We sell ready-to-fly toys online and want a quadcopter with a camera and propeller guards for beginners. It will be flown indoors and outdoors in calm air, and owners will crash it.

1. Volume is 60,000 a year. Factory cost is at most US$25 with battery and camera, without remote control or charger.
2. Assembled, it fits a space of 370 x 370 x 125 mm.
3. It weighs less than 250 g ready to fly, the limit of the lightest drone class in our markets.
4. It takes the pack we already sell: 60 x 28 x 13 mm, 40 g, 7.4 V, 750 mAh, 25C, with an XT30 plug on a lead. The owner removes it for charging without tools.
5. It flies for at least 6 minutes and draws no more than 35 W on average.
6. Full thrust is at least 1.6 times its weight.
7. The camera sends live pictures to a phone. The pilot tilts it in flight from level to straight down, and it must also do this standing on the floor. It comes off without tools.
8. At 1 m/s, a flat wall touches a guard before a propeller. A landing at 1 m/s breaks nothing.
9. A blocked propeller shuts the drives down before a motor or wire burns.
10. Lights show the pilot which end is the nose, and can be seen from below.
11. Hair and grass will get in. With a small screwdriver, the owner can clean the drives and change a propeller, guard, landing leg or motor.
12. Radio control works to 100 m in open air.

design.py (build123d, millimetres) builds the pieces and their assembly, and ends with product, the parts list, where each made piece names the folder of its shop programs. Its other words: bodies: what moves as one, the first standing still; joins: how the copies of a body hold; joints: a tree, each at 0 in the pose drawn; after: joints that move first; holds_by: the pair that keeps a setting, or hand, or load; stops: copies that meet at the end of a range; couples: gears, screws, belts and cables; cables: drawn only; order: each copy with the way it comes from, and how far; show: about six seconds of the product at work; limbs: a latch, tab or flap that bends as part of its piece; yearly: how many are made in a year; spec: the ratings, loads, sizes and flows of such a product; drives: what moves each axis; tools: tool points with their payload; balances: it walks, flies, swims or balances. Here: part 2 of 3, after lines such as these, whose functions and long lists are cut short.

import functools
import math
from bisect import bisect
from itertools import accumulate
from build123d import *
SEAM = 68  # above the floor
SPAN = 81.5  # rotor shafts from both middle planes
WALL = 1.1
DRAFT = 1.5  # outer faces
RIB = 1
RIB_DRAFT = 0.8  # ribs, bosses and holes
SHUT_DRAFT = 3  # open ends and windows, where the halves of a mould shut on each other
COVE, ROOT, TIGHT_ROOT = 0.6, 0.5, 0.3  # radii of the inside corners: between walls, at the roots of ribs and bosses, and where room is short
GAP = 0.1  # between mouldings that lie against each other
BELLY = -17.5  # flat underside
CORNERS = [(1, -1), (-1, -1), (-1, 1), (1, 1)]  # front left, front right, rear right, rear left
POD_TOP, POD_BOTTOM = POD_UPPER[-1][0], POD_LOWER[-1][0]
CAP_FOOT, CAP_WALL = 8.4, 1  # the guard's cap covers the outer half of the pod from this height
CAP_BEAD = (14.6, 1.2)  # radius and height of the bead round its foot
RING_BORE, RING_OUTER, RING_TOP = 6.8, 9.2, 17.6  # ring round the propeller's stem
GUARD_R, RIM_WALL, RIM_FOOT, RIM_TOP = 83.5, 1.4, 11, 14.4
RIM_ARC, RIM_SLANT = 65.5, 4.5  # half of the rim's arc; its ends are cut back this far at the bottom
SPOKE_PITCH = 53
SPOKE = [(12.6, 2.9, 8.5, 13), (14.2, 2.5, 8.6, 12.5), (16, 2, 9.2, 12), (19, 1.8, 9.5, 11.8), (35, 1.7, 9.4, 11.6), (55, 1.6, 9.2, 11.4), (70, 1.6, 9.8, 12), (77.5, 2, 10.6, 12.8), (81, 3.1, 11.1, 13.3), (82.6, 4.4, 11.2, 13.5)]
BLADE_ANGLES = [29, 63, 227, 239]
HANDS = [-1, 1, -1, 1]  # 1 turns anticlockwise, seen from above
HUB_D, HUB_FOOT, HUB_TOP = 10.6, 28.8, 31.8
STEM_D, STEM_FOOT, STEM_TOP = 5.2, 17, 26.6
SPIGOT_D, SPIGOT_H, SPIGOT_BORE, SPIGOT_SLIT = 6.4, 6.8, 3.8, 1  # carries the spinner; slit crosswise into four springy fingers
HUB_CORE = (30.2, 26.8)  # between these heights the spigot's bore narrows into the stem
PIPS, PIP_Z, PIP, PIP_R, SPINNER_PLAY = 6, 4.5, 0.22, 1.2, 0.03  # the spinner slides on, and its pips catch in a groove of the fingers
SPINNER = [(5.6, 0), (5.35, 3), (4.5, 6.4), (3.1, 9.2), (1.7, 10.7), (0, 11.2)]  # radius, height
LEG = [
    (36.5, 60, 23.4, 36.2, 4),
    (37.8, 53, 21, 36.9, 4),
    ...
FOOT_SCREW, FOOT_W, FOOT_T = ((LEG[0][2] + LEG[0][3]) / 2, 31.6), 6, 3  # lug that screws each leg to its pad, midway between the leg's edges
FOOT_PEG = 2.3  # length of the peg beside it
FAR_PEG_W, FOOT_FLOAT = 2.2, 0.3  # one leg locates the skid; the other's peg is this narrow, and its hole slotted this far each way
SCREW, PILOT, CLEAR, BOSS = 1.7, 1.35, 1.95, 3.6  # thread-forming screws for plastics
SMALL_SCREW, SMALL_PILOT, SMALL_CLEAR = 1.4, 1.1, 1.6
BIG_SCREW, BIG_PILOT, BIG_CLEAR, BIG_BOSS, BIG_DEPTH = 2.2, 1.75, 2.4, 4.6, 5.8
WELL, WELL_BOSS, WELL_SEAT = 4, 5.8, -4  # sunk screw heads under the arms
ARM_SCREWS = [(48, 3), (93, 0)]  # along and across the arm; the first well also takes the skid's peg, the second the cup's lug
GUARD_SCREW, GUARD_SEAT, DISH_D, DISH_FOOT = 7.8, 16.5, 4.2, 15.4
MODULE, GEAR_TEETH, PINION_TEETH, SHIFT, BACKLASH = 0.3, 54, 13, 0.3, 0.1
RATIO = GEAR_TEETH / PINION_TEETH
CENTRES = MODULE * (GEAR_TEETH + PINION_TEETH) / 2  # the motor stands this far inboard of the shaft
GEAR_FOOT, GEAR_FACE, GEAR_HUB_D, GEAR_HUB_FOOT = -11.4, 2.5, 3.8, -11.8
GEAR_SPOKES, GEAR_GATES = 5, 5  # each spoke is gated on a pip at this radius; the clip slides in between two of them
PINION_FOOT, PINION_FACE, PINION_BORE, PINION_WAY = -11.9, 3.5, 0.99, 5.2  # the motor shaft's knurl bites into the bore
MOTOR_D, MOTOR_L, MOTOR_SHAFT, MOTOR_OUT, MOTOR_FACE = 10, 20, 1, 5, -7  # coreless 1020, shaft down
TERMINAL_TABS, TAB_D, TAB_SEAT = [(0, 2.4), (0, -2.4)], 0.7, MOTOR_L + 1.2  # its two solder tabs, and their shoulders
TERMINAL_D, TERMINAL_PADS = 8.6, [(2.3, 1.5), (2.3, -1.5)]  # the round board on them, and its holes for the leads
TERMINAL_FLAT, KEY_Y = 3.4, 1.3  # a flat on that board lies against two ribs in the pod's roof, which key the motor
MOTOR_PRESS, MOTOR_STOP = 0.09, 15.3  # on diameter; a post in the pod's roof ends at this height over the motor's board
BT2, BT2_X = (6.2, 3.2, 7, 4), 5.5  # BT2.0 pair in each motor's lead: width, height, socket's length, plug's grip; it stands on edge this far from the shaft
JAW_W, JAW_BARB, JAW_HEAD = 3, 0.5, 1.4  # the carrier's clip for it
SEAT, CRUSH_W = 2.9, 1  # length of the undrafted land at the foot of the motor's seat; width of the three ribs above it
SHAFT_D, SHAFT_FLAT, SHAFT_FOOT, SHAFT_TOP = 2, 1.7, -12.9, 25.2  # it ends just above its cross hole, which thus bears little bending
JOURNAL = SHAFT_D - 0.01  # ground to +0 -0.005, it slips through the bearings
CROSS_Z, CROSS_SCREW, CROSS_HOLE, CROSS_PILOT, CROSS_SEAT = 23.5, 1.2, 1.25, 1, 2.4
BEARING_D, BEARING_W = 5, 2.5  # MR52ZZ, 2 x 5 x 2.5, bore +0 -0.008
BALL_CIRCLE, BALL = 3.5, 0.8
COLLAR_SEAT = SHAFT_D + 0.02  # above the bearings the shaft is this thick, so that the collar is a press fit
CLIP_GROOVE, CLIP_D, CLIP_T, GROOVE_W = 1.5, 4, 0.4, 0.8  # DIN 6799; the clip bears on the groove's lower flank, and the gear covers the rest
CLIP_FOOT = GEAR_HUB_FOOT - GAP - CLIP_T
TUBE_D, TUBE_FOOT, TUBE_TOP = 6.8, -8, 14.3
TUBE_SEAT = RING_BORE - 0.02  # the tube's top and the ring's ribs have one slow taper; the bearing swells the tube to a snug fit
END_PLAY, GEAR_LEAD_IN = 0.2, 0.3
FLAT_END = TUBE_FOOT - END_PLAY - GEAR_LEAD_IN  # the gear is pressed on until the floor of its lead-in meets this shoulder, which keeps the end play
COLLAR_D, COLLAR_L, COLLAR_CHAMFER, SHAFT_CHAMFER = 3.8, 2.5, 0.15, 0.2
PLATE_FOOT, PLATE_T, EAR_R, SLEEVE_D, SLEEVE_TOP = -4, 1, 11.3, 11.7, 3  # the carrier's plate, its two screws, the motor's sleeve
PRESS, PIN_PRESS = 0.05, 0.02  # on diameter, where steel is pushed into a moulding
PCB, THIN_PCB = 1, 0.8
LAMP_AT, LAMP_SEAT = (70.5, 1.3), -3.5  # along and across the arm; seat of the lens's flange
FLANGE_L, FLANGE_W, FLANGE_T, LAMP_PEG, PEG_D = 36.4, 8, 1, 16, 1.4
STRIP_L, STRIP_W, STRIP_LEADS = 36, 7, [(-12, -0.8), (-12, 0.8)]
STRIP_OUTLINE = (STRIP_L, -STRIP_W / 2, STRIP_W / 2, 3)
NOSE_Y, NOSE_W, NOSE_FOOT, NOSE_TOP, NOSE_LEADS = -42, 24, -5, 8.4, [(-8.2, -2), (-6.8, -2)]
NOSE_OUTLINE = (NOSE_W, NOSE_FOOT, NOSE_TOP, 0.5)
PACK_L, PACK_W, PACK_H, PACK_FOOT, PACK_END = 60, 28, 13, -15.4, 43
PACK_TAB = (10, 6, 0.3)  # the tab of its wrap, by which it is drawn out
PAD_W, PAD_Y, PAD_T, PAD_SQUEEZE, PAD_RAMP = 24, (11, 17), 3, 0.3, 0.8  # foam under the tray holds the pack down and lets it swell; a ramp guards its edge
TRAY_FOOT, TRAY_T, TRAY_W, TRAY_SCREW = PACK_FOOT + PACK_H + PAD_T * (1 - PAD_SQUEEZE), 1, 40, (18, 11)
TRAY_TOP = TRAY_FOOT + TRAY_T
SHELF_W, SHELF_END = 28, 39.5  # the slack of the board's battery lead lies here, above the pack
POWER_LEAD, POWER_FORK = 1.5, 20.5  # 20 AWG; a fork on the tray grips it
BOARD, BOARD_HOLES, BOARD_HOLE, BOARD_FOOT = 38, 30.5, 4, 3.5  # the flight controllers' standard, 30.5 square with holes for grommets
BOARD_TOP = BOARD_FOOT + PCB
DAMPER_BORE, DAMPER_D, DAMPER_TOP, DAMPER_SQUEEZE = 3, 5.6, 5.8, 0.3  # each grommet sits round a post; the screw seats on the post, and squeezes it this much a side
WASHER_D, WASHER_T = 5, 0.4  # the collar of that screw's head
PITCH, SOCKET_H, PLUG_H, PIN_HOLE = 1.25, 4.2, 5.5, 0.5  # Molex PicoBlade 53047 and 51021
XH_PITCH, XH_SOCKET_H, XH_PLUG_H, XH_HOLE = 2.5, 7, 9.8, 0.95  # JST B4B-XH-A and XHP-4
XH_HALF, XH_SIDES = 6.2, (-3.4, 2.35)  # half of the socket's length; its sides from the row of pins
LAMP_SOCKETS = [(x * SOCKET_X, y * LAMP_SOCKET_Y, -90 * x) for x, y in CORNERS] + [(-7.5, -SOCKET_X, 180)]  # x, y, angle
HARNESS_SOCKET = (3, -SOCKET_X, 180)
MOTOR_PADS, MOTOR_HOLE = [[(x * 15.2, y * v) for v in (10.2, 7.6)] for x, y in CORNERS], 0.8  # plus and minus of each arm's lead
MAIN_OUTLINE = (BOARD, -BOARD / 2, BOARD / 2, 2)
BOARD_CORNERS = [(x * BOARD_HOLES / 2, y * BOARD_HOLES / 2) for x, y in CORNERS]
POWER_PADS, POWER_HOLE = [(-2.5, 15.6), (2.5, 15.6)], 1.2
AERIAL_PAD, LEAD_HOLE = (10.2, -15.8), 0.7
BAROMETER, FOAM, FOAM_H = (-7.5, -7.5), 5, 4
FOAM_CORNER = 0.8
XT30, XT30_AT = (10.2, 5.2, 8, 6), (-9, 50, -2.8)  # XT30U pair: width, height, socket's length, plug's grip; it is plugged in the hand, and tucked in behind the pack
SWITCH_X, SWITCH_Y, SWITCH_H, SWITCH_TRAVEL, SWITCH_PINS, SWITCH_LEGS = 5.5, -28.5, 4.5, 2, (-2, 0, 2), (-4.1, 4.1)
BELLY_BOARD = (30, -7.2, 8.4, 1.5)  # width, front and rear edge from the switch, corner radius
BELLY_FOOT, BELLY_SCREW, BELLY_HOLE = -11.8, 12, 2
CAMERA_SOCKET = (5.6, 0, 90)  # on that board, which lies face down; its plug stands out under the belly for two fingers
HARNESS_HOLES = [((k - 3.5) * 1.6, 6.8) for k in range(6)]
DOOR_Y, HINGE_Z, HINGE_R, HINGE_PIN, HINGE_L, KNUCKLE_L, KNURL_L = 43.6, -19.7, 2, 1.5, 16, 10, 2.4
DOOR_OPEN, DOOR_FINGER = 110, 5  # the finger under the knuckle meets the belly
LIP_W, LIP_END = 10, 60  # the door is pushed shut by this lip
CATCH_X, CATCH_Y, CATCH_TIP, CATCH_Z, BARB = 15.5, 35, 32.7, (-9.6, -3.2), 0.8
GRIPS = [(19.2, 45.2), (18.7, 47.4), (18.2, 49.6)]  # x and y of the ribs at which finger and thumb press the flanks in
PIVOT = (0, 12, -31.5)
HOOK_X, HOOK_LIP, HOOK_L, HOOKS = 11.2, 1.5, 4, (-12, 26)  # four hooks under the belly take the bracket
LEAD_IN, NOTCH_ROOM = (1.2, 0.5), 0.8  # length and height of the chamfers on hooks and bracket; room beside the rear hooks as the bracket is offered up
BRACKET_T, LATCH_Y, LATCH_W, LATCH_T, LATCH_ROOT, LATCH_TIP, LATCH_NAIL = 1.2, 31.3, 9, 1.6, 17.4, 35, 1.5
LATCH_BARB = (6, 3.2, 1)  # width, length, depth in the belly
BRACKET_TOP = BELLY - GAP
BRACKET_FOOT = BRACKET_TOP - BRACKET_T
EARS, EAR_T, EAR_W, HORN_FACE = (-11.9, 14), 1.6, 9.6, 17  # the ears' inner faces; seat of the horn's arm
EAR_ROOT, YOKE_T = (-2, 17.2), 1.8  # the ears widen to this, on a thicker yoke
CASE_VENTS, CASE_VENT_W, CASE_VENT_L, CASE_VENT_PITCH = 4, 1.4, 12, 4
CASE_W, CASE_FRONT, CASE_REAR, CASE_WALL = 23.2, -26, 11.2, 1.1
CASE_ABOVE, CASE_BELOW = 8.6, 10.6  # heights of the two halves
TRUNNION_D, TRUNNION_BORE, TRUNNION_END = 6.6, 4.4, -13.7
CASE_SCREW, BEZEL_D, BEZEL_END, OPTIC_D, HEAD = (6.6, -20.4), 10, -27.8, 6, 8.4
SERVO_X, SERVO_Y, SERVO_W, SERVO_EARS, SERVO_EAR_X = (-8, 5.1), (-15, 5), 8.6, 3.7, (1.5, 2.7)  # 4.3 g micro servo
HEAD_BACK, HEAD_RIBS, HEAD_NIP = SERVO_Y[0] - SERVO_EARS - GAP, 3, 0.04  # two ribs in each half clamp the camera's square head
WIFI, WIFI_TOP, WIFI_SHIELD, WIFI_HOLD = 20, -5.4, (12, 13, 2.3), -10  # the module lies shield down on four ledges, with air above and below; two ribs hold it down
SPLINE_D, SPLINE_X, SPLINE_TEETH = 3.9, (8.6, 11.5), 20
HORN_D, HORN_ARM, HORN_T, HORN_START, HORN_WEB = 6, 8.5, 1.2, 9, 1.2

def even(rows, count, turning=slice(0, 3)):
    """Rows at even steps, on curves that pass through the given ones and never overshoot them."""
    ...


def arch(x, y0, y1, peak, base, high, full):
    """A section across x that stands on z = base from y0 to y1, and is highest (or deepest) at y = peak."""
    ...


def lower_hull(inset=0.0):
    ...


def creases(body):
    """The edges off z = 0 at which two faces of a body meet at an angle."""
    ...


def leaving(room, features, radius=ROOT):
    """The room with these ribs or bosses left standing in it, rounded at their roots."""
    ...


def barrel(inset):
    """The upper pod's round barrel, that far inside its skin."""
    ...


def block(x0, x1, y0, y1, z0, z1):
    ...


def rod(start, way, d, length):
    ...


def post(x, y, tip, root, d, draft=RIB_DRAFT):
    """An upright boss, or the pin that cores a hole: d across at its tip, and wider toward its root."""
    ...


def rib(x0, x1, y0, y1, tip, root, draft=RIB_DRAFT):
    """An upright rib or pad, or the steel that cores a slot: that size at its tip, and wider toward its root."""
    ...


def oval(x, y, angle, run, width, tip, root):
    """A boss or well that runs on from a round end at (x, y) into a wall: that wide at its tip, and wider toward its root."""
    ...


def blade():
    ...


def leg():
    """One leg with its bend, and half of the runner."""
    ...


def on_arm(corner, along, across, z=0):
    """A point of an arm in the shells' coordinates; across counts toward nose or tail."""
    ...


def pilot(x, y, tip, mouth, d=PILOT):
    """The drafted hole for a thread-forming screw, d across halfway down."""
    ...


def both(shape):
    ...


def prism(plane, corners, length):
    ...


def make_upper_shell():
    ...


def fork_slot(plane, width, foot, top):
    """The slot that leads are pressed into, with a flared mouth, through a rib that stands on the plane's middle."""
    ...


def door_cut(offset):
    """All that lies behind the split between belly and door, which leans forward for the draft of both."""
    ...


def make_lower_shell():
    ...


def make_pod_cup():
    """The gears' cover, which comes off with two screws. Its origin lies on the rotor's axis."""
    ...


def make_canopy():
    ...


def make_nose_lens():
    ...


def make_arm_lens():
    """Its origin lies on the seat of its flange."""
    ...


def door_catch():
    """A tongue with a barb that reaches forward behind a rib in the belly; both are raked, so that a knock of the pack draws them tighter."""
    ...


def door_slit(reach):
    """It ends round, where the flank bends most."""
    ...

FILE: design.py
def make_door():
    with BuildPart() as door:
        add([lower_hull(), rib(-LIP_W / 2, LIP_W / 2, 55, LIP_END, -GAP - 1.3, 0)])
        add([copy for x, y in GRIPS for copy in both(rib(x - 3, x - 0.1, y - 0.45, y + 0.45, CATCH_Z[0] + 1, 0))])
        add(lower_hull(WALL) - both(rib(CATCH_X, 20, DOOR_Y - 1, DOOR_Y + 1.8, CATCH_Z[1], BELLY)) - both(rib(10.5, 10.5 + RIB, DOOR_Y - 1, 60, -8, BELLY)), mode=Mode.SUBTRACT)
        add(door_cut(GAP) & block(-30, 30, 0, 70, -30, -GAP), mode=Mode.INTERSECT)
        add(both(door_slit(20)), mode=Mode.SUBTRACT)
        add(both(door_catch()))
        with BuildSketch(Plane.YZ):  # knuckle, and the finger that stops the open door
            with Locations((DOOR_Y, HINGE_Z)):
                Circle(HINGE_R)
            Polygon((DOOR_Y + 0.2, HINGE_Z), (DOOR_Y + HINGE_R - 0.2, HINGE_Z - 0.8), (DOOR_Y + 4, BELLY + 0.5), (DOOR_Y + 0.2, BELLY + 0.5), align=None)
            Polygon((DOOR_Y - 0.5, HINGE_Z - DOOR_FINGER), (DOOR_Y + 0.9, HINGE_Z - DOOR_FINGER), (DOOR_Y + 1.6, HINGE_Z), (DOOR_Y - 0.6, HINGE_Z), align=None)
        extrude(amount=KNUCKLE_L / 2, both=True)
        add(rod((-10, DOOR_Y, HINGE_Z), (1, 0, 0), HINGE_PIN + 0.2, 20), mode=Mode.SUBTRACT)
    return door.part


def make_tray():
    """Roof of the battery bay and platform of the main board."""
    with BuildPart() as tray:
        with BuildSketch(Plane.XY.offset(TRAY_FOOT)) as plate:
            RectangleRounded(TRAY_W, BOARD, 3)
            with Locations((0, SHELF_END / 2)):
                RectangleRounded(SHELF_W, SHELF_END, 2)
            fillet([v for v in plate.vertices() if abs(v.Y - BOARD / 2) < 0.01 and abs(v.X) < SHELF_W / 2 + 0.01], 2)
            with GridLocations(9.5, 0, 3, 1):
                SlotOverall(20, 4, 90, mode=Mode.SUBTRACT)  # the pack's heat leaves here
            with GridLocations(2 * TRAY_SCREW[0], 2 * TRAY_SCREW[1], 2, 2):
                Circle(CLEAR / 2, mode=Mode.SUBTRACT)
        extrude(amount=TRAY_T)
        add(prism(Plane.YZ.offset(-SHELF_W / 2), [(SHELF_END - 1.5, TRAY_FOOT), (SHELF_END, TRAY_FOOT), (SHELF_END, TRAY_FOOT + 0.5)], SHELF_W), mode=Mode.SUBTRACT)  # lead-in for the pack
        ramp = PAD_Y[1] + 0.2
        add(prism(Plane.YZ.offset(-PAD_W / 2), [(ramp, TRAY_FOOT), (ramp, TRAY_FOOT - PAD_RAMP), (ramp + 0.6, TRAY_FOOT - PAD_RAMP), (ramp + 3, TRAY_FOOT)], PAD_W))
        with Locations(*BOARD_CORNERS):
            add(post(0, 0, DAMPER_TOP, TRAY_TOP, DAMPER_BORE, 0.5))
            add(pilot(0, 0, TRAY_FOOT, DAMPER_TOP, SMALL_PILOT), mode=Mode.SUBTRACT)
        add([*both(rib(4.3, 4.3 + RIB, 4, POWER_FORK, TRAY_TOP + 1.2, TRAY_TOP)), rib(-5.5, 5.5, POWER_FORK - 0.6, POWER_FORK + 0.6, BOARD_TOP + 2, TRAY_TOP)])
        add([fork_slot(Plane((x, POWER_FORK, 0), (1, 0, 0), (0, -1, 0)), POWER_LEAD, BOARD_FOOT, BOARD_TOP + 2) for x, _ in POWER_PADS], mode=Mode.SUBTRACT)
    return tray.part


def make_battery_pad():
    """Its origin lies on the glued face."""
    with BuildPart() as pad:
        with BuildSketch():
            RectangleRounded(PAD_W, PAD_Y[1] - PAD_Y[0], FOAM_CORNER)
        extrude(amount=PAD_T)
    return pad.part


# ================================================================ guards and skids
def spoke_rows():
    return even(SPOKE, 36, slice(0, 2))


def rim_end(side):
    """The wedge that slants an end of the guard's rim."""
    run = GUARD_R * math.radians(RIM_SLANT)
    plane = Plane((GUARD_R - 3, 0, 0), x_dir=(0, 1, 0), z_dir=(1, 0, 0))
    slope = run / (RIM_TOP - 0.7 - RIM_FOOT)
    return prism(plane, [(-side * (run + 2 * slope), RIM_FOOT - 2), (side * 0.6, RIM_FOOT - 2), (side * 0.6, RIM_TOP - 0.7 + 0.6 / slope)], 4).rotate(Axis.Z, side * RIM_ARC)


def make_guard():
    with BuildPart() as guard:
        add(barrel(0))
        with BuildSketch(Plane.XZ) as bead:
            r, height = CAP_BEAD
            Polygon((r - 2, CAP_FOOT), (r, CAP_FOOT), (r - 0.05, CAP_FOOT + height), (r - 2, CAP_FOOT + height), align=None)
            fillet(bead.vertices().group_by(Axis.Y)[-1].sort_by(Axis.X)[-1], 0.5)
        revolve()
        spoke = Solid.make_loft([arch(r, -half, half, 0, under, top - under, 3.5) for r, half, under, top in spoke_rows()])
        add([spoke.rotate(Axis.Z, k * SPOKE_PITCH) for k in (-1, 0, 1)])
        add(barrel(CAP_WALL) - post(GUARD_SCREW, 0, DISH_FOOT, POD_TOP, DISH_D), mode=Mode.SUBTRACT)
        add(block(GAP, 90, -90, 90, CAP_FOOT, 20), mode=Mode.INTERSECT)
        add([post(0, 0, 14, 19, RING_OUTER + 0.6, 0), post(GUARD_SCREW, 0, GUARD_SEAT, 18, 3.2), post(GUARD_SCREW, 0, 14, 18, SMALL_CLEAR, 0)], mode=Mode.SUBTRACT)
        with BuildPart() as rim:
            with BuildSketch(Plane.XZ.rotated((0, 0, -RIM_ARC))) as section:
                Polygon((GUARD_R - RIM_WALL, RIM_FOOT), (GUARD_R, RIM_FOOT), (GUARD_R - 0.1, RIM_TOP), (GUARD_R - RIM_WALL + 0.1, RIM_TOP), align=None)
                fillet(section.vertices().group_by(Axis.Y)[-1], 0.4)
            revolve(revolution_arc=2 * RIM_ARC)
            add([rim_end(1), rim_end(-1)], mode=Mode.SUBTRACT)
    return guard.part


def make_skid():
    """The left skid where it stands; the right one is the same piece, turned round."""
    top, (x, y), (peg_x, peg_y, _), peg = LEG[0][1], FOOT_SCREW, on_arm((1, 1), *ARM_SCREWS[0]), WELL - 0.05
    with BuildPart() as skid:
        add(leg())
        with BuildSketch(Plane.XY.offset(top)):
            with Locations((x, (y + LEG[0][0] - 1.4) / 2)):
                SlotCenterToCenter(LEG[0][0] - 1.4 - y, FOOT_W, 90)
        extrude(amount=-FOOT_T)
        mirror(about=Plane.XZ)
        add(post(peg_x, -peg_y, top + FOOT_PEG, top - 0.5, peg))  # a close fit in the well of the shell's screw
        add(oval(peg_x - (peg - FAR_PEG_W) / 2, peg_y, 0, peg - FAR_PEG_W, FAR_PEG_W, top + FOOT_PEG, top - 0.5))  # as close across the craft, and free along it
        with BuildSketch(Plane.XY.offset(top)):
            with Locations((x, -y)):
                Circle(BIG_CLEAR / 2)
            with Locations((x, y)):
                SlotCenterToCenter(2 * FOOT_FLOAT, BIG_CLEAR, 90)
        extrude(amount=-FOOT_T - 1, mode=Mode.SUBTRACT)
    return skid.part


# ================================================================ rotors
def spigot(height):
    """Radius of the slow taper that the spinner is pushed onto."""
    return SPIGOT_D / 2 - height * math.tan(math.radians(RIB_DRAFT))


def make_propeller_ccw():
    bore = (COLLAR_SEAT + PRESS) / 2  # it slides on; the cross screw drives and holds it
    with BuildPart() as propeller:
        add([blade(), blade().rotate(Axis.Z, 180)])
        add(post(0, 0, HUB_TOP, 40, 2 * SPINNER[0][0] + 0.4, 1), mode=Mode.SUBTRACT)  # room for the spinner
        with BuildSketch(Plane.XZ):
            Polygon((0, STEM_FOOT), (STEM_D / 2 - 0.1, STEM_FOOT), (STEM_D / 2 + 0.05, STEM_TOP), (HUB_D / 2, HUB_FOOT), (HUB_D / 2 - 0.05, HUB_TOP), (spigot(0), HUB_TOP),
                    *((spigot(PIP_Z + h) - depth, HUB_TOP + PIP_Z + h) for h, depth in ((-0.75, 0), (-0.2, PIP - 0.02), (0.2, PIP - 0.02), (0.75, 0))),
                    (spigot(SPIGOT_H - 0.3), HUB_TOP + SPIGOT_H - 0.3), (spigot(SPIGOT_H) - 0.3, HUB_TOP + SPIGOT_H), (0, HUB_TOP + SPIGOT_H), align=None)
        revolve()
        with BuildSketch(Plane.XZ):  # the hub is cored from above, and bored for the shaft from below
            Polygon((0, STEM_FOOT), (bore + 0.3, STEM_FOOT), (bore, STEM_FOOT + 0.3), (bore, SHAFT_TOP), (0.6, SHAFT_TOP), (0.6, HUB_CORE[1]), (1, HUB_CORE[1]),
                    (SPIGOT_BORE / 2, HUB_CORE[0]), (SPIGOT_BORE / 2 + 0.1, 40), (0, 40), align=None)
        revolve(mode=Mode.SUBTRACT)
        with PolarLocations(0, 4, 45):
            add(rib(1, SPIGOT_D / 2 + 0.5, -SPIGOT_SLIT / 2, SPIGOT_SLIT / 2, HUB_TOP, 40, 0.5), mode=Mode.SUBTRACT)
        add([rod((0, -4, CROSS_Z), (0, 1, 0), CROSS_PILOT, 8), rod((0, CROSS_SEAT, CROSS_Z), (0, 1, 0), 2.6, 2)], mode=Mode.SUBTRACT)
    return propeller.part


def make_propeller_cw():
    with BuildPart() as propeller:
        add(make_propeller_ccw())
        mirror(about=Plane.XZ, mode=Mode.REPLACE)
    return propeller.part


def make_spinner():
    bore = lambda height: spigot(height) + SPINNER_PLAY
    with BuildPart() as spinner:
        with BuildSketch(Plane.XZ):
            with BuildLine():
                outside = Spline(SPINNER, tangents=((-0.03, 1), (-1, 0)))
                inside = Spline((bore(SPIGOT_H) - 0.2, SPIGOT_H + 0.1), (2, 8.7), (0, SPINNER[-1][1] - 1.2), tangents=((-0.4, 1), (-1, 0)))
                Polyline(outside @ 0, (bore(0) + 0.2, 0), (bore(0.3), 0.3), (bore(SPIGOT_H), SPIGOT_H - 0.1), inside @ 0)
                Line(inside @ 1, outside @ 1)
            make_face()
        revolve()
        with Locations((0, 0, PIP_Z)), PolarLocations(spigot(PIP_Z) - PIP + PIP_R, PIPS, 15):
            add(Solid.make_sphere(PIP_R) & block(-PIP_R, 0, -PIP_R, PIP_R, -PIP_R, PIP_R))
    return spinner.part


def toothed(teeth, shift):
    """The outline of an involute spur wheel, 20 degrees, with a tooth on +x."""
    pitch, pressure = MODULE * teeth / 2, math.radians(20)
    base, tip, root = pitch * math.cos(pressure), pitch + MODULE * (1 + shift), pitch - MODULE * (1.25 - shift)
    involute = lambda a: math.tan(a) - a
    half = lambda r: (MODULE * (math.pi / 2 + 2 * shift * math.tan(pressure)) - BACKLASH / 2) / (2 * pitch) + involute(pressure) - involute(math.acos(min(base / r, 1)))
    edges = []
    for k in range(teeth):
        at = lambda r, side, k=k: Vector(r, 0).rotate(Axis.Z, 360 * k / teeth + side * math.degrees(half(r)))
        flank = [root, (root + tip) / 2, tip]
        edges += [Edge.make_three_point_arc(*(at(r, -1) for r in flank)), Edge.make_line(at(tip, -1), at(tip, 1)),
                  Edge.make_three_point_arc(*(at(r, 1) for r in flank[::-1])), Edge.make_line(at(root, 1), at(root, -1, k + 1))]
    return Face(Wire(edges))


def make_main_gear():
    top, middle, bore = TUBE_FOOT - END_PLAY, GEAR_FOOT + GEAR_FACE / 2, (JOURNAL - PRESS) / 2
    with BuildPart() as gear:
        with BuildSketch(Plane.XY.offset(GEAR_FOOT)):
            add(toothed(GEAR_TEETH, -SHIFT))
            Circle(6.6, mode=Mode.SUBTRACT)
        extrude(amount=GEAR_FACE)
        with BuildSketch(Plane.XY.offset(middle)):
            Circle(6.7)
            with PolarLocations(4.2, GEAR_SPOKES, 180):
                Circle(1.4, mode=Mode.SUBTRACT)
        extrude(amount=0.5, both=True)
        with PolarLocations(GEAR_GATES, GEAR_SPOKES):
            add(post(0, 0, GEAR_HUB_FOOT, middle, 1))
        add(rod((0, 0, GEAR_HUB_FOOT), (0, 0, 1), GEAR_HUB_D, top - GEAR_HUB_FOOT))  # the thrust passes through it to the lower bearing; the clip backs up its press fit
        with BuildSketch(Plane.XY.offset(GEAR_HUB_FOOT)):
            Circle(bore)
            with Locations((0, SHAFT_FLAT - SHAFT_D / 2 + 1)):
                Rectangle(3, 2, mode=Mode.SUBTRACT)
        extrude(amount=top - GEAR_HUB_FOOT, mode=Mode.SUBTRACT)
        add(Solid.make_cone(bore, 1.2, GEAR_LEAD_IN, Plane.XY.offset(FLAT_END)), mode=Mode.SUBTRACT)
    return gear.part


def make_pinion():
    with BuildPart() as pinion:
        with BuildSketch():
            add(toothed(PINION_TEETH, SHIFT))
            Circle(PINION_BORE / 2, mode=Mode.SUBTRACT)
        extrude(amount=PINION_FACE)
        add(Solid.make_cone(0.4, 0.7, 0.3, Plane.XY.offset(PINION_FACE - 0.3)), mode=Mode.SUBTRACT)
    return pinion.part


def make_shaft():
    """Its origin lies at the lower end."""
    with BuildPart() as shaft:
        with BuildSketch(Plane.XZ):
            r, seat, groove, step, top = JOURNAL / 2, COLLAR_SEAT / 2, CLIP_FOOT - SHAFT_FOOT, TUBE_TOP - SHAFT_FOOT, SHAFT_TOP - SHAFT_FOOT
            Polygon((0, 0), (r - SHAFT_CHAMFER, 0), (r, SHAFT_CHAMFER), (r, groove), (CLIP_GROOVE / 2, groove), (CLIP_GROOVE / 2, groove + GROOVE_W), (r, groove + GROOVE_W),
                    (r, step), (seat, step), (seat, top - SHAFT_CHAMFER), (seat - SHAFT_CHAMFER, top), (0, top), align=None)
        revolve()
        add(block(-2, 2, SHAFT_FLAT - SHAFT_D / 2, 2, 0, FLAT_END - SHAFT_FOOT), mode=Mode.SUBTRACT)
        add(rod((0, -2, CROSS_Z - SHAFT_FOOT), (0, 1, 0), CROSS_HOLE, 4), mode=Mode.SUBTRACT)
    return shaft.part


def make_collar():
    with BuildPart() as collar:
        Cylinder(COLLAR_D / 2, COLLAR_L, align=(Align.CENTER, Align.CENTER, Align.MIN))
        Hole(SHAFT_D / 2)
        chamfer(collar.edges().filter_by(GeomType.CIRCLE).group_by(Axis.Z)[0], COLLAR_CHAMFER)
    return collar.part


def jaw_taper():
    """The jaw and the window at its foot widen together toward the carrier's plate."""
    face = BT2_X + BT2[1] / 2
    return rib(face - JAW_BARB - 0.3, face + 2 * RIB, -JAW_W / 2 + GAP, JAW_W / 2 - GAP, PLATE_FOOT + PLATE_T + BT2[0] + JAW_HEAD, PLATE_FOOT - 0.1, SHUT_DRAFT)


def jaw_window():
    """The core reaches through the carrier's plate here to form the jaw's face and the underside of its barb."""
    return jaw_taper() & rib(0, BT2_X + BT2[1] / 2 - 0.03, -JAW_W, JAW_W, PLATE_FOOT + PLATE_T + BT2[0], PLATE_FOOT - 0.1)


def make_carrier():
    top, seat, sleeve = PLATE_FOOT + PLATE_T, BEARING_D - PRESS, SLEEVE_D
    with BuildPart() as carrier:
        with BuildSketch(Plane.XY.offset(PLATE_FOOT)):  # skeleton: a hoop, spokes and two ears
            Circle(8.2)
            Circle(6.8, mode=Mode.SUBTRACT)
            SlotCenterToCenter(2 * EAR_R, 3.8, 90)
            with PolarLocations(5, 2, -30, 120):
                Rectangle(5, 1.4)
            with GridLocations(0, 2 * EAR_R, 1, 2):
                Circle(CLEAR / 2, mode=Mode.SUBTRACT)
        extrude(amount=PLATE_T)
        add([post(0, 0, TUBE_TOP, TUBE_TOP - 0.3, TUBE_SEAT - 0.6, 45), post(0, 0, TUBE_TOP - 0.3, PLATE_FOOT, TUBE_SEAT), post(0, 0, TUBE_FOOT, PLATE_FOOT, TUBE_D),
             post(-CENTRES, 0, SLEEVE_TOP, PLATE_FOOT, sleeve), post(-CENTRES, 0, TUBE_FOOT, PLATE_FOOT, sleeve),
             rib(-CENTRES + 4.6, -2.8, -1.5, 1.5, SLEEVE_TOP, PLATE_FOOT), rib(-CENTRES + 4.6, -2.8, -1.5, 1.5, TUBE_FOOT, PLATE_FOOT)])
        for side in (1, -1):  # gussets from the tube to the ears
            add(prism(Plane.YZ.offset(-0.4), [(side * 3, top), (side * 8.6, top), (side * 3, top + 2)], 0.8))
        back, face, over = BT2_X - BT2[1] / 2, BT2_X + BT2[1] / 2, top + BT2[0]  # the motor's connector lies between a pad on the tube and a jaw on the hoop
        add([rib(0, back - GAP, -JAW_W / 2, JAW_W / 2, over, PLATE_FOOT), rib(face - 1, face + RIB, -JAW_W / 2 - 1.4, JAW_W / 2 + 1.4, top, PLATE_FOOT)])
        with BuildPart() as jaw:
            add(rib(face - JAW_BARB, face + RIB, -JAW_W, JAW_W, over + JAW_HEAD, top) & jaw_taper())
            add(prism(Plane.XZ.offset(-JAW_W), [(face - 1, over + 0.4), (face - JAW_BARB, over + 0.4), (face + 0.2, over + JAW_HEAD), (face - 1, over + JAW_HEAD)], 2 * JAW_W), mode=Mode.SUBTRACT)
        add(jaw_window(), mode=Mode.SUBTRACT)
        with BuildSketch(Plane.XZ):  # bearing seats, each with a lead-in and a shoulder
            Polygon((0, TUBE_FOOT), (seat / 2 + 0.2, TUBE_FOOT), (seat / 2, TUBE_FOOT + 0.3), (seat / 2, TUBE_FOOT + BEARING_W), (2.1, TUBE_FOOT + BEARING_W), (2.1, PLATE_FOOT),
                    (2.26, TUBE_TOP - BEARING_W), (seat / 2, TUBE_TOP - BEARING_W), (seat / 2, TUBE_TOP - 0.3), (seat / 2 + 0.2, TUBE_TOP), (0, TUBE_TOP), align=None)
        revolve(mode=Mode.SUBTRACT)
        with BuildSketch(Plane.XZ.shift_origin((-CENTRES, 0, 0))):  # the motor's seat; the pinion passes its floor
            r = (MOTOR_D - MOTOR_PRESS) / 2
            Polygon((0, TUBE_FOOT), (PINION_WAY / 2, TUBE_FOOT), (PINION_WAY / 2, MOTOR_FACE), (r, MOTOR_FACE), (r, MOTOR_FACE + SEAT), (r + 0.08, SLEEVE_TOP - 0.3), (r + 0.25, SLEEVE_TOP), (0, SLEEVE_TOP), align=None)
        revolve(axis=Axis((-CENTRES, 0, 0), (0, 0, 1)), mode=Mode.SUBTRACT)
        with BuildSketch(Plane((-CENTRES, 0, MOTOR_FACE + SEAT))):  # three straight ribs grip the can above the land
            with PolarLocations(r + 0.15, 3):
                Rectangle(0.4, CRUSH_W)
            Circle(r, mode=Mode.SUBTRACT)
        extrude(amount=SLEEVE_TOP - 0.8 - MOTOR_FACE - SEAT)
    return carrier.part


# ================================================================ camera
def ear(face, way):
    """An ear of the bracket, from its inner face outward; that face leans for the draft."""
    _, y, z = PIVOT
    with BuildPart() as body:
        with BuildSketch(Plane.YZ.offset(face - way * 0.3)):
            with Locations((y, z)):
                Circle(EAR_W / 2)
            Polygon((y - EAR_W / 2, z), (y + EAR_W / 2, z), (EAR_ROOT[1], BRACKET_TOP), (EAR_ROOT[0], BRACKET_TOP), (EAR_ROOT[0] + 0.1, BRACKET_TOP - YOKE_T), align=None)
        extrude(amount=EAR_T + 0.3, dir=(way, 0, 0))
        split(bisect_by=Plane((face, y, z), z_dir=(way, 0, math.tan(math.radians(0.7)))))
    return body.part


def make_bracket():
    _, y, z = PIVOT
    edge, notch, end, (run, drop) = HOOK_X - 0.15, HOOK_X - HOOK_LIP - NOTCH_ROOM, HOOKS[1] + HOOK_L, LEAD_IN
    with BuildPart() as bracket:
        add([block(-edge, edge, HOOKS[0] + GAP, end, BRACKET_FOOT, BRACKET_TOP), ear(EARS[0], -1), ear(EARS[1], 1), block(-notch, notch, y, end, BRACKET_TOP - LATCH_T, BRACKET_TOP),
             block(EARS[0] - 0.5, EARS[1] + 0.5, EAR_ROOT[0] + 0.4, EAR_ROOT[1] - 0.4, BRACKET_TOP - YOKE_T, BRACKET_TOP)])
        step = [(LATCH_ROOT, 0), (LATCH_Y + 0.3, 0), (LATCH_Y + 2.3, -LATCH_NAIL), (LATCH_TIP, -LATCH_NAIL)]  # the latch's tip stands off the belly for a fingernail
        add(prism(Plane.YZ.offset(-LATCH_W / 2), [*((u, BRACKET_TOP + v) for u, v in step), *((u, BRACKET_TOP - LATCH_T + v) for u, v in step[::-1])], LATCH_W))
        add([*both(block(notch, edge, LATCH_ROOT + 0.2, HOOKS[1], BRACKET_FOOT, BRACKET_TOP)),  # the rear hooks pass here
             *both(block(LATCH_W / 2, LATCH_W / 2 + 1.2, LATCH_ROOT, LATCH_TIP, BRACKET_TOP - LATCH_T, BRACKET_TOP))], mode=Mode.SUBTRACT)
        for front in (HOOKS[0] + GAP, HOOKS[1]):  # the four corners that enter the hooks are chamfered underneath and at the side
            add(both(prism(Plane.YZ.offset(notch), [(front, BRACKET_FOOT), (front + run, BRACKET_FOOT), (front, BRACKET_FOOT + drop)], edge - notch)), mode=Mode.SUBTRACT)
            add(both(prism(Plane.XY.offset(BRACKET_FOOT), [(edge - NOTCH_ROOM, front), (edge, front), (edge, front + run)], BRACKET_T)), mode=Mode.SUBTRACT)
        width, length, depth = LATCH_BARB
        add(prism(Plane.YZ.offset(-width / 2), [(LATCH_Y - length, BRACKET_TOP), (LATCH_Y, BRACKET_TOP), (LATCH_Y, BELLY + depth), (LATCH_Y - 0.8, BELLY + depth)], width))
        outer = EARS[1] + EAR_T
        add([rod((outer, y, z), (1, 0, 0), HORN_D + 2.6, HORN_FACE - outer), rod((outer, y, z + HORN_ARM), (1, 0, 0), 3.4, HORN_FACE - outer)])
        add([rod((0, y, z), (-1, 0, 0), TRUNNION_D + 0.25, 20), rod((0, y, z), (1, 0, 0), HORN_D + 0.2, 20), rod((12, y, z + HORN_ARM), (1, 0, 0), SMALL_PILOT, 8)], mode=Mode.SUBTRACT)
    return bracket.part


def case_body(height, inset):
    """A half of the camera's case, drawn above its pivot: round behind, so that it clears the bracket as it tilts."""
    with BuildPart() as body:
        with BuildSketch(Plane.YZ) as side:
            with Locations(((CASE_FRONT - 0.1 + inset) / 2, 0)):
                Rectangle(0.1 - CASE_FRONT - inset, 2 * (height - inset))
            with BuildSketch() as back:
                Circle(CASE_REAR - inset)
                Rectangle(30, 2 * (height - inset), mode=Mode.INTERSECT)
            fillet(side.vertices().group_by(Axis.X)[0], 4 - inset)
        extrude(amount=CASE_W, both=True)
        with BuildSketch():
            with Locations((0, (CASE_FRONT + CASE_REAR + 1) / 2)):
                RectangleRounded(CASE_W - 2 * inset, CASE_REAR + 1 - CASE_FRONT - 2 * inset, 3.5 - inset)
        extrude(amount=2 * height, taper=DRAFT, mode=Mode.INTERSECT)
        fillet(creases(body.part), COVE + CASE_WALL - inset)
    return body.part

def case_half(roof, hole, depth, own_ribs):
    (x0, x1), (y0, y1) = SERVO_EAR_X, SERVO_Y
    with BuildPart() as half:
        add(case_body(roof, 0))
        add([rod((TRUNNION_END, 0, 0), (1, 0, 0), TRUNNION_D, 3) & block(-20, 0, -5, 5, 0, 5),
             post(0, -17, 0.001, 6, 2 * (-17 - BEZEL_END), -DRAFT) & rod((0, CASE_FRONT + 1, 0), (0, -1, 0), BEZEL_D, 3)])
        room = leaving(case_body(roof, CASE_WALL), both(post(*CASE_SCREW, 0, roof, BOSS + 0.4)))
        room = leaving(room, [*(rib(x0 - 2, x1 + 2.5, y, y + RIB, 0.5, roof) for y in (y0 - GAP - RIB, y1 + GAP)), *own_ribs], TIGHT_ROOT)
        ribs = [*both(rib(HEAD_RIBS - RIB / 2, HEAD_RIBS + RIB / 2, CASE_FRONT, HEAD_BACK - 0.4, HEAD / 2 - HEAD_NIP, roof)),  # the head's cradle: above or below it, and beside it
                *both(rib(HEAD / 2 + 0.05, CASE_SCREW[0], CASE_SCREW[1] - RIB, CASE_SCREW[1] + RIB, 0.3, roof)), rib(-CASE_SCREW[0], CASE_SCREW[0], CASE_SCREW[1] - RIB / 2, CASE_SCREW[1] + RIB / 2, HEAD / 2 + 0.3, roof)]
        add(room - ribs, mode=Mode.SUBTRACT)
        add([rib(x0 - GAP, x1 + GAP, y0 - 2, y1 + 2, SERVO_W / 2 + GAP, -1),  # the servo's ears lie in these slots
             rod((0, 0, 0), (-1, 0, 0), TRUNNION_BORE, 20), rod((0, 0, 0), (1, 0, 0), HORN_D + 0.5, 20), rod((0, -24, 0), (0, -1, 0), OPTIC_D + 2 * GAP, 6),
             *both(post(*CASE_SCREW, depth, -1, hole, 0))], mode=Mode.SUBTRACT)
        with BuildSketch(Plane((0, (y0 + y1) / 2, roof))):  # air enters under the WiFi module's shield, rises round its ends and leaves above the servo
            with GridLocations(CASE_VENT_PITCH, 0, CASE_VENTS, 1):
                SlotOverall(CASE_VENT_L, CASE_VENT_W, 90)
        extrude(amount=-CASE_WALL, mode=Mode.SUBTRACT)
    return half.part


def make_case_top():
    x, y = WIFI / 2 - 1.3, (WIFI_HOLD - 0.6, WIFI_HOLD + 0.6)
    with BuildPart() as top:
        add(case_half(CASE_ABOVE, CLEAR, CASE_ABOVE, both(rib(x - GAP, CASE_W / 2, y[0] - GAP, y[1] + GAP, 0, CASE_ABOVE))))
        add(both(rib(x, WIFI / 2 + 0.2, *y, WIFI_TOP, 0)))  # they reach down to the WiFi module's edges
    return top.part


def make_case_bottom():
    ledges = [ledge for y in (SERVO_Y[0] + 1, SERVO_Y[1] - 2) for ledge in both(rib(WIFI / 2 - 2, CASE_W / 2, y, y + RIB, THIN_PCB - WIFI_TOP, CASE_BELOW))]
    with BuildPart() as bottom:
        add(case_half(CASE_BELOW, PILOT, CASE_BELOW - 1.6, ledges))
        mirror(about=Plane.XY, mode=Mode.REPLACE)
    return bottom.part


def serration(d):
    return Face(Wire.make_polygon([Vector((d / 2 - 0.2 * (k % 2)), 0).rotate(Axis.Z, 180 * k / SPLINE_TEETH) for k in range(2 * SPLINE_TEETH)]))


def make_horn():
    """Its axis is z, measured like x in the camera's case; the arm points to +y."""
    end = HORN_FACE + HORN_T
    with BuildPart() as horn:
        add(post(0, 0, HORN_START, HORN_FACE, HORN_D - 0.15))
        with BuildSketch(Plane.XY.offset(HORN_FACE)):
            Circle(HORN_D / 2 + 1)
            with Locations((0, HORN_ARM / 2)):
                SlotCenterToCenter(HORN_ARM, 3.8, 90)
            with Locations((0, HORN_ARM)):
                Circle(SMALL_CLEAR / 2, mode=Mode.SUBTRACT)
        extrude(amount=HORN_T)
        with BuildSketch(Plane.XY.offset(HORN_START)):  # 20-tooth spline of a micro servo
            add(serration(SPLINE_D))
        extrude(amount=SPLINE_X[1] - HORN_START, mode=Mode.SUBTRACT)
        add([post(0, 0, SPLINE_X[1] + HORN_WEB, end, WELL), post(0, 0, HORN_START, end, SMALL_CLEAR, 0)], mode=Mode.SUBTRACT)
    return horn.part


# ================================================================ boards, bare
def pins(ways, x, y, angle, pitch=PITCH):
    return [(Location((x, y), angle) * Location(((k - (ways - 1) / 2) * pitch, 0))).position for k in range(ways)]


def bare_board(outline, thickness, holes):
    """holes: (diameter, places)."""
    with BuildPart() as board:
        with BuildSketch():
            add(outline)
            for d, places in holes:
                with Locations(*places):
                    Circle(d / 2, mode=Mode.SUBTRACT)
        extrude(amount=thickness)
    return board.part


def rounded(width, y0, y1, r):
    with BuildSketch() as outline:
        with Locations((0, (y0 + y1) / 2)):
            RectangleRounded(width, y1 - y0, r)
    return outline.sketch


def make_main_board():
    sockets = [p for at in LAMP_SOCKETS for p in pins(2, *at)] + pins(6, *HARNESS_SOCKET)
    return bare_board(rounded(*MAIN_OUTLINE), PCB, [(BOARD_HOLE, BOARD_CORNERS), (PIN_HOLE, sockets), (MOTOR_HOLE, [p for pair in MOTOR_PADS for p in pair]),
                                                    (POWER_HOLE, POWER_PADS), (LEAD_HOLE, [AERIAL_PAD])])


def make_switch_board():
    """Its parts stand on z = PCB, and face down in the craft."""
    return bare_board(rounded(*BELLY_BOARD), PCB,
                      [(BELLY_HOLE, [(BELLY_SCREW, 0), (-BELLY_SCREW, 0)]), (0.8, [(-SWITCH_X, y) for y in SWITCH_PINS]), (1.5, [(-SWITCH_X, y) for y in SWITCH_LEGS]),
                       (XH_HOLE, pins(4, *CAMERA_SOCKET, XH_PITCH)), (LEAD_HOLE, HARNESS_HOLES)])


def make_arm_light():
    return bare_board(rounded(*STRIP_OUTLINE), THIN_PCB, [(PEG_D + 2 * GAP, [(LAMP_PEG, 0), (-LAMP_PEG, 0)]), (LEAD_HOLE, STRIP_LEADS)])


def make_nose_light():
    return bare_board(rounded(*NOSE_OUTLINE), THIN_PCB, [(LEAD_HOLE, NOSE_LEADS)])


def make_motor_board():
    with BuildSketch() as outline:
        Circle(TERMINAL_D / 2)
        split(bisect_by=Plane.YZ.offset(-TERMINAL_FLAT))
    return bare_board(outline.sketch, THIN_PCB, [(TAB_D + 2 * GAP, TERMINAL_TABS), (LEAD_HOLE, TERMINAL_PADS)])


def make_sensor_foam():
    with BuildPart() as foam:
        with BuildSketch():
            RectangleRounded(FOAM, FOAM, FOAM_CORNER)
        extrude(amount=FOAM_H)
    return foam.part


# ================================================================ bought parts
def make_screw(d, length):
    """Thread-forming pan-head screw. All sizes have the cross recess of the smallest, so that one screwdriver turns them."""
    with BuildPart() as screw:
        with BuildSketch(Plane.XZ) as section:
            Polygon((0, -length), (0.09 * d, -length), (d / 2, 0.8 * d - length), (d / 2, 0), (0.95 * d, 0), (0.95 * d, 0.83 * d), (0, 0.83 * d), align=None)
            fillet(section.vertices().group_by(Axis.Y)[-1].sort_by(Axis.X)[-1], 0.42 * d)
        revolve()
        with BuildSketch(Plane.XY.offset(0.83 * d)):
            Rectangle(CROSS_SCREW, 0.22 * CROSS_SCREW)
            Rectangle(0.22 * CROSS_SCREW, CROSS_SCREW)
        extrude(amount=-0.5 * CROSS_SCREW, mode=Mode.SUBTRACT)
    return screw.part


def make_collar_screw():
    with BuildPart() as screw:
        add([make_screw(SMALL_SCREW, 4 + WASHER_T).moved(Location((0, 0, WASHER_T))), rod((0, 0, 0), (0, 0, 1), WASHER_D, WASHER_T)])
    return screw.part


def make_motor_can():
    """Its front face lies on z = 0, and the shaft points down."""
    with BuildPart() as can:
        Cylinder(MOTOR_D / 2, MOTOR_L, align=(Align.CENTER, Align.CENTER, Align.MIN))
        fillet(can.edges().filter_by(GeomType.CIRCLE), 0.4)
        add([rod((0, 0, 0), (0, 0, -1), 3.5, 0.5), *(rod((x, y, MOTOR_L), (0, 0, 1), d, top - MOTOR_L) for x, y in TERMINAL_TABS for d, top in ((1.4, TAB_SEAT), (TAB_D, TAB_SEAT + 1.3)))])
        add(rod((0, 0, -1), (0, 0, 1), MOTOR_SHAFT + 0.06, MOTOR_L - 1), mode=Mode.SUBTRACT)
    return can.part


def knurl(d, z, length):
    """The twelve ridges of a straight knurl on a pin."""
    with BuildPart() as ridges:
        with BuildSketch(Plane.XY.offset(z)):
            with PolarLocations(d / 2 - 0.07, 12):
                RegularPolygon(0.1, 3)
        extrude(amount=length)
    return ridges.part


def make_motor_shaft():
    with BuildPart() as shaft:
        add(rod((0, 0, -MOTOR_OUT), (0, 0, 1), MOTOR_SHAFT, MOTOR_OUT + MOTOR_L - 2.1))
        chamfer(shaft.edges().group_by(Axis.Z)[0], 0.1)
        add(knurl(MOTOR_SHAFT, 0.4 - MOTOR_OUT, KNURL_L))
    return shaft.part


def make_bearing_outer():
    with BuildPart() as ring:
        with BuildSketch(Plane.XZ):  # with its two shields, set back from the faces
            Polygon((2.1, 0), (BEARING_D / 2 - 0.1, 0), (BEARING_D / 2, 0.1), (BEARING_D / 2, BEARING_W - 0.1), (BEARING_D / 2 - 0.1, BEARING_W), (2.1, BEARING_W),
                    (2.1, BEARING_W - 0.2), (1.48, BEARING_W - 0.2), (1.48, 0.2), (2.1, 0.2), align=None)
            with Locations((BALL_CIRCLE / 2, BEARING_W / 2)):
                Circle(BALL / 2)
        revolve()
    return ring.part


def make_bearing_inner():
    with BuildPart() as ring:
        Cylinder(1.45, BEARING_W, align=(Align.CENTER, Align.CENTER, Align.MIN))
        Hole(SHAFT_D / 2)
        with Locations((0, 0, BEARING_W / 2)):
            Torus(BALL_CIRCLE / 2, BALL / 2 + 0.02, mode=Mode.SUBTRACT)
    return ring.part


def make_damper():
    """A grommet at its free height, with its groove from z = 0 to PCB."""
    foot, top = TRAY_TOP - BOARD_FOOT - DAMPER_SQUEEZE, DAMPER_TOP - BOARD_FOOT + DAMPER_SQUEEZE
    bore, groove, rim = DAMPER_BORE / 2, BOARD_HOLE / 2, DAMPER_D / 2
    with BuildPart() as grommet:
        with BuildSketch(Plane.XZ) as section:
            Polygon((bore, foot), (rim, foot), (rim, 0), (groove, 0), (groove, PCB), (rim, PCB), (rim, top), (bore, top), align=None)
            fillet(section.vertices().group_by(Axis.X)[-1], 0.3)
        revolve()
    return grommet.part


def make_clip():
    """It is open toward -y."""
    with BuildPart() as clip:
        with BuildSketch():
            Circle(CLIP_D / 2)
            Circle(CLIP_GROOVE / 2, mode=Mode.SUBTRACT)
            Polygon((-0.64, 0), (-0.64, -0.5), (-1, -2), (1, -2), (0.64, -0.5), (0.64, 0), align=None, mode=Mode.SUBTRACT)
        extrude(amount=CLIP_T)
    return clip.part


def make_hinge_pin():
    with BuildPart() as pin:
        Cylinder(HINGE_PIN / 2, HINGE_L, align=(Align.CENTER, Align.CENTER, Align.MIN))
        chamfer(pin.edges().filter_by(GeomType.CIRCLE), 0.2)
        add(knurl(HINGE_PIN, HINGE_L - 0.3 - KNURL_L, KNURL_L))  # it bites into one lug
    return pin.part


def make_pack():
    with BuildPart() as pack:
        Box(PACK_W, PACK_L, PACK_H, align=(Align.CENTER, Align.MAX, Align.MIN))
        fillet(pack.edges(), 1.5)
        width, length, thick = PACK_TAB
        add(block(-width / 2, width / 2, 0, length, 1.5, 1.5 + thick))
    return pack.part


def keyed_outline(width, height, inset):
    """Of a two-pole wire connector, keyed by two bevelled corners."""
    x, z = width / 2 - inset, height / 2 - inset
    return [(-x, -z), (x - z / 2, -z), (x, -z / 2), (x, z / 2), (x - z / 2, z), (-x, z)]


def make_wire_socket(width, height, length, _):
    """Its leads enter at y = 0, and its mouth looks along +y."""
    with BuildPart() as socket:
        add(prism(Plane.XZ.offset(-length), keyed_outline(width, height, 0), length))
        add(prism(Plane.XZ.offset(-length), keyed_outline(width, height, 0.6), length - 3), mode=Mode.SUBTRACT)
    return socket.part


def make_wire_plug(width, height, length, grip):
    with BuildPart() as plug:
        add([prism(Plane.XZ.offset(-length - grip), keyed_outline(width, height, 0), grip),
             prism(Plane.XZ.offset(-length), keyed_outline(width, height, 0.6 - PIN_PRESS / 2), length - 3 - GAP)])
    return plug.part


def camera_tongue(top, tight=0.0):
    half, y0, y1 = XH_HALF - 0.85 + tight / 2, XH_SIDES[0] + 0.8, XH_SIDES[1] - 0.8
    return block(-half, half, y0, y1, 2, top) + both(block(3.2, 4.3, y1, y1 + 0.5, 2, top))  # with its two keys


def make_camera_socket():
    with BuildPart() as socket:
        add([block(-XH_HALF, XH_HALF, *XH_SIDES, 0, XH_SOCKET_H), *(rod(p, (0, 0, -1), XH_HOLE - 0.1, 3.4) for p in pins(4, 0, 0, 0, XH_PITCH))])
        add(camera_tongue(XH_SOCKET_H), mode=Mode.SUBTRACT)
    return socket.part


def make_camera_plug():
    with BuildPart() as plug:
        add([camera_tongue(XH_PLUG_H, PIN_PRESS), block(-XH_HALF, XH_HALF, *XH_SIDES, XH_PLUG_H - 0.8, XH_PLUG_H)])
    return plug.part


def plug_tongue(ways, tight=0.0):
    half = (ways - 1) * PITCH / 2 + 1 + tight / 2
    return block(-half, half, -0.7, 1.2, 1.6, SOCKET_H) + block(-0.4, 0.4, 1.2, 1.6, 1.6, SOCKET_H)  # with its key


def make_socket(ways):
    half = (ways - 1) * PITCH / 2 + 1.5
    with BuildPart() as socket:
        add([block(-half, half, -1.15, 2.05, 0, SOCKET_H), *(rod(p, (0, 0, -1), PIN_HOLE - 0.1, 2.3) for p in pins(ways, 0, 0, 0))])
        add(plug_tongue(ways), mode=Mode.SUBTRACT)
    return socket.part


def make_plug(ways):
    half = (ways - 1) * PITCH / 2 + 1.5
    with BuildPart() as plug:
        add([plug_tongue(ways, PIN_PRESS), block(-half, half, -0.9, 1.6, SOCKET_H, PLUG_H)])
    return plug.part


def make_switch_body():
    with BuildPart() as body:
        add([block(-4.3, 4.3, -2.2, 2.2, 0, SWITCH_H), *(block(x - 0.3, x + 0.3, -0.2, 0.2, -3.2, 0) for x in SWITCH_PINS), *(block(x - 0.15, x + 0.15, -0.55, 0.55, -3, 0) for x in SWITCH_LEGS)])
        add(block(-2.1, 2.1, -0.85, 0.85, SWITCH_H - 1, SWITCH_H), mode=Mode.SUBTRACT)
    return body.part


def make_switch_lever():
    with BuildPart() as lever:
        add(block(-2, 0, -0.75, 0.75, SWITCH_H - 0.95, SWITCH_H + 4))
    return lever.part


def make_servo_case():
    (y0, y1), half = SERVO_Y, SERVO_W / 2
    with BuildPart() as case:
        add(block(*SERVO_X, y0, y1, -half, half))
        fillet(case.edges().filter_by(Axis.X), 0.6)
        add([block(*SERVO_EAR_X, y0 - SERVO_EARS, y1 + SERVO_EARS, -half, half), rod((SERVO_X[1], 0, 0), (1, 0, 0), SERVO_W - 0.2, SPLINE_X[0] - GAP - SERVO_X[1]),
             rod((SERVO_X[1], -5, 0), (1, 0, 0), 4.4, 2.4)])
        add([rod((2, 0, 0), (1, 0, 0), 3.06, 8), *(rod((0, y, 0), (1, 0, 0), 1.6, 4) for y in (y0 - 2.2, y1 + 2.2))], mode=Mode.SUBTRACT)
    return case.part


def make_servo_output():
    """Its axis is z, measured like x in the camera's case."""
    with BuildPart() as output:
        with BuildSketch(Plane.XY.offset(SPLINE_X[0])):
            add(serration(SPLINE_D))
        extrude(amount=SPLINE_X[1] - SPLINE_X[0])
        add(rod((0, 0, 2.05), (0, 0, 1), 3, SPLINE_X[0] - 2.05))
        add(rod((0, 0, SPLINE_X[1]), (0, 0, -1), SMALL_PILOT, 4.8), mode=Mode.SUBTRACT)
    return output.part


def make_camera_head():
    """It looks along +z, from its back at z = 0."""
    length = HEAD_BACK - BEZEL_END - 0.3
    with BuildPart() as head:
        Box(HEAD, HEAD, HEAD_BACK - CASE_FRONT - CASE_WALL - 0.15, align=(Align.CENTER, Align.CENTER, Align.MIN))
        Cylinder(OPTIC_D / 2, length, align=(Align.CENTER, Align.CENTER, Align.MIN))
        add(Solid.make_cone(0.9, 2.2, 0.8, Plane.XY.offset(length - 0.8)), mode=Mode.SUBTRACT)
    return head.part


def make_wifi_module():
    foot, (y0, y1), (width, length, height) = WIFI_TOP - THIN_PCB, SERVO_Y, WIFI_SHIELD
    with BuildPart() as module:
        add([block(-WIFI / 2, WIFI / 2, y0 + GAP, y1 - GAP, foot, WIFI_TOP), block(-width / 2, width / 2, y0 + 3, y0 + 3 + length, foot - height, foot)])  # board and shield
    return module.part


# ================================================================ assembly
POD_ANGLES = [math.degrees(math.atan2(y, x)) for x, y in CORNERS]
FRAME = Location((0, 0, SEAM))
PODS = [Location((x * SPAN, y * SPAN, SEAM), angle) for (x, y), angle in zip(CORNERS, POD_ANGLES)]
ROTORS = [Location((x * SPAN, y * SPAN, SEAM), angle) for (x, y), angle in zip(CORNERS, BLADE_ANGLES)]
MOTORS = [at * Location((-CENTRES, 0, MOTOR_FACE)) for at in PODS]
PINION_ANGLES = [180 / PINION_TEETH - (blade_at - pod_at - 180) * RATIO for blade_at, pod_at in zip(BLADE_ANGLES, POD_ANGLES)]
LAMPS = [Location(on_arm(corner, *LAMP_AT, SEAM + LAMP_SEAT), angle) for corner, angle in zip(CORNERS, POD_ANGLES)]
SKIDS = [Location((0, 0, 0), angle) for angle in (0, 180)]
MAIN_BOARD = FRAME * Location((0, 0, BOARD_FOOT))
SWITCH_BOARD = FRAME * Location((0, SWITCH_Y, BELLY_FOOT + PCB), (0, 180, 0))
CAMERA = FRAME * Location(PIVOT)
POWER_PAIR = FRAME * Location(XT30_AT, -90)
MOTOR_PAIRS = [at * Location((BT2_X, 0, PLATE_FOOT + PLATE_T + BT2[0] / 2), 90 - 90 * x * y) * Location((0, -sum(BT2[2:]) / 2, 0), (0, 90, 0)) for at, (x, y) in zip(PODS, CORNERS)]
UPWARD, ALONG_X = Rotation(180, 0, 0), Plane.YZ.location
BEARING_SEATS = (TUBE_FOOT, TUBE_TOP - BEARING_W)

if __name__ == "__main__":
    guard, skid, spinner, arm_lens, cup = make_guard(), make_skid(), make_spinner(), make_arm_lens(), make_pod_cup()
    carrier, gear, pinion = make_carrier(), make_main_gear(), make_pinion()
    clockwise, anticlockwise, shaft, collar = make_propeller_cw(), make_propeller_ccw(), make_shaft(), make_collar()
    can, motor_shaft, motor_board, outer_ring, inner_ring = make_motor_can(), make_motor_shaft(), make_motor_board(), make_bearing_outer(), make_bearing_inner()
    arm_light, damper, clip = make_arm_light(), make_damper(), make_clip()
    short, medium, long = (make_screw(SCREW, length) for length in (5, 8, 12))
    small, cross = make_screw(SMALL_SCREW, 5), make_screw(CROSS_SCREW, 5)
    skid_screw, board_screw = make_screw(BIG_SCREW, 8), make_collar_screw()
    socket_2, plug_2, motor_socket, motor_plug = make_socket(2), make_plug(2), make_wire_socket(*BT2), make_wire_plug(*BT2)
    seat = lambda board, x, y, angle: board * Location((x, y, PCB), angle)
    assembly = Compound(children=[
        FRAME * make_lower_shell(),  # Lower shell-1
        FRAME * make_upper_shell(),  # Upper shell-1
        FRAME * make_canopy(),  # Canopy-1
        FRAME * make_nose_lens(),  # Nose lens-1
        FRAME * make_door(),  # Battery door-1
        FRAME * Location((-HINGE_L / 2, DOOR_Y, HINGE_Z)) * ALONG_X * make_hinge_pin(),  # Hinge pin-1
        FRAME * make_tray(),  # Tray-1
        FRAME * Location((0, sum(PAD_Y) / 2, TRAY_FOOT)) * UPWARD * make_battery_pad(),  # Battery pad-1
        *[at * cup for at in PODS],  # Pod cup
        *[at * guard for at in PODS],  # Guard
        *[at * skid for at in SKIDS],  # Skid
        *[at * arm_lens for at in LAMPS],  # Arm lens
        *[at * Location((0, 0, FLANGE_T + THIN_PCB)) * UPWARD * arm_light for at in LAMPS[:2]],  # Front light
        *[at * Location((0, 0, FLANGE_T + THIN_PCB)) * UPWARD * arm_light for at in LAMPS[2:]],  # Rear light
        FRAME * Plane.XZ.offset(-NOSE_Y - THIN_PCB / 2).location * make_nose_light(),  # Nose light-1
        *[at * carrier for at in PODS],  # Carrier
        *[at * Location((0, 0, z)) * outer_ring for at in PODS for z in BEARING_SEATS],  # Bearing outer ring
        *[at * Location((0, 0, z)) * inner_ring for at in ROTORS for z in BEARING_SEATS],  # Bearing inner ring
        *[at * Location((0, 0, SHAFT_FOOT)) * shaft for at in ROTORS],  # Rotor shaft
        *[at * Location((0, 0, TUBE_TOP)) * collar for at in ROTORS],  # Collar
        *[at * gear for at in ROTORS],  # Main gear
        *[at * Location((0, 0, CLIP_FOOT), 90) * clip for at in ROTORS],  # Gear clip
        *[at * can for at in MOTORS],  # Motor can
        *[at * motor_shaft for at in MOTORS],  # Motor shaft
        *[at * Location((0, 0, PINION_FOOT - MOTOR_FACE), angle) * pinion for at, angle in zip(MOTORS, PINION_ANGLES)],  # Pinion
        *[at * Location((0, 0, TAB_SEAT)) * motor_board for at in MOTORS[::2]],  # Motor board CW
        *[at * Location((0, 0, TAB_SEAT)) * motor_board for at in MOTORS[1::2]],  # Motor board CCW
        *[at * motor_socket for at in MOTOR_PAIRS],  # Motor socket
        *[at * motor_plug for at in MOTOR_PAIRS],  # Motor plug
        *[at * clockwise for at in ROTORS[::2]],  # Propeller CW
        *[at * anticlockwise for at in ROTORS[1::2]],  # Propeller CCW
        *[at * Location((0, hand * CROSS_SEAT, CROSS_Z), (-90 * hand, 0, 0)) * cross for at, hand in zip(ROTORS, HANDS)],  # Propeller screw
        *[at * Location((0, 0, HUB_TOP)) * spinner for at in ROTORS],  # Spinner
        MAIN_BOARD * make_main_board(),  # Main board-1
        *[MAIN_BOARD * Location((x, y)) * damper for x, y in BOARD_CORNERS],  # Board damper
        seat(MAIN_BOARD, *BAROMETER, 0) * make_sensor_foam(),  # Sensor foam-1
        *[seat(MAIN_BOARD, *at) * socket_2 for at in LAMP_SOCKETS],  # Two-way socket
        *[seat(MAIN_BOARD, *at) * plug_2 for at in LAMP_SOCKETS],  # Two-way plug
        seat(MAIN_BOARD, *HARNESS_SOCKET) * make_socket(6),  # Six-way socket-1
        seat(MAIN_BOARD, *HARNESS_SOCKET) * make_plug(6),  # Six-way plug-1
        SWITCH_BOARD * make_switch_board(),  # Switch board-1
        seat(SWITCH_BOARD, -SWITCH_X, 0, 90) * make_switch_body(),  # Power switch-1
        seat(SWITCH_BOARD, -SWITCH_X, 0, 90) * make_switch_lever(),  # Switch lever-1
        seat(SWITCH_BOARD, *CAMERA_SOCKET) * make_camera_socket(),  # Camera socket-1
        seat(SWITCH_BOARD, *CAMERA_SOCKET) * make_camera_plug(),  # Camera plug-1
        FRAME * Location((0, PACK_END, PACK_FOOT)) * make_pack(),  # Battery-1
        POWER_PAIR * make_wire_socket(*XT30),  # Battery socket-1
        POWER_PAIR * make_wire_plug(*XT30),  # Battery plug-1
        FRAME * make_bracket(),  # Camera bracket-1
        CAMERA * make_case_top(),  # Camera case top-1
        CAMERA * make_case_bottom(),  # Camera case bottom-1
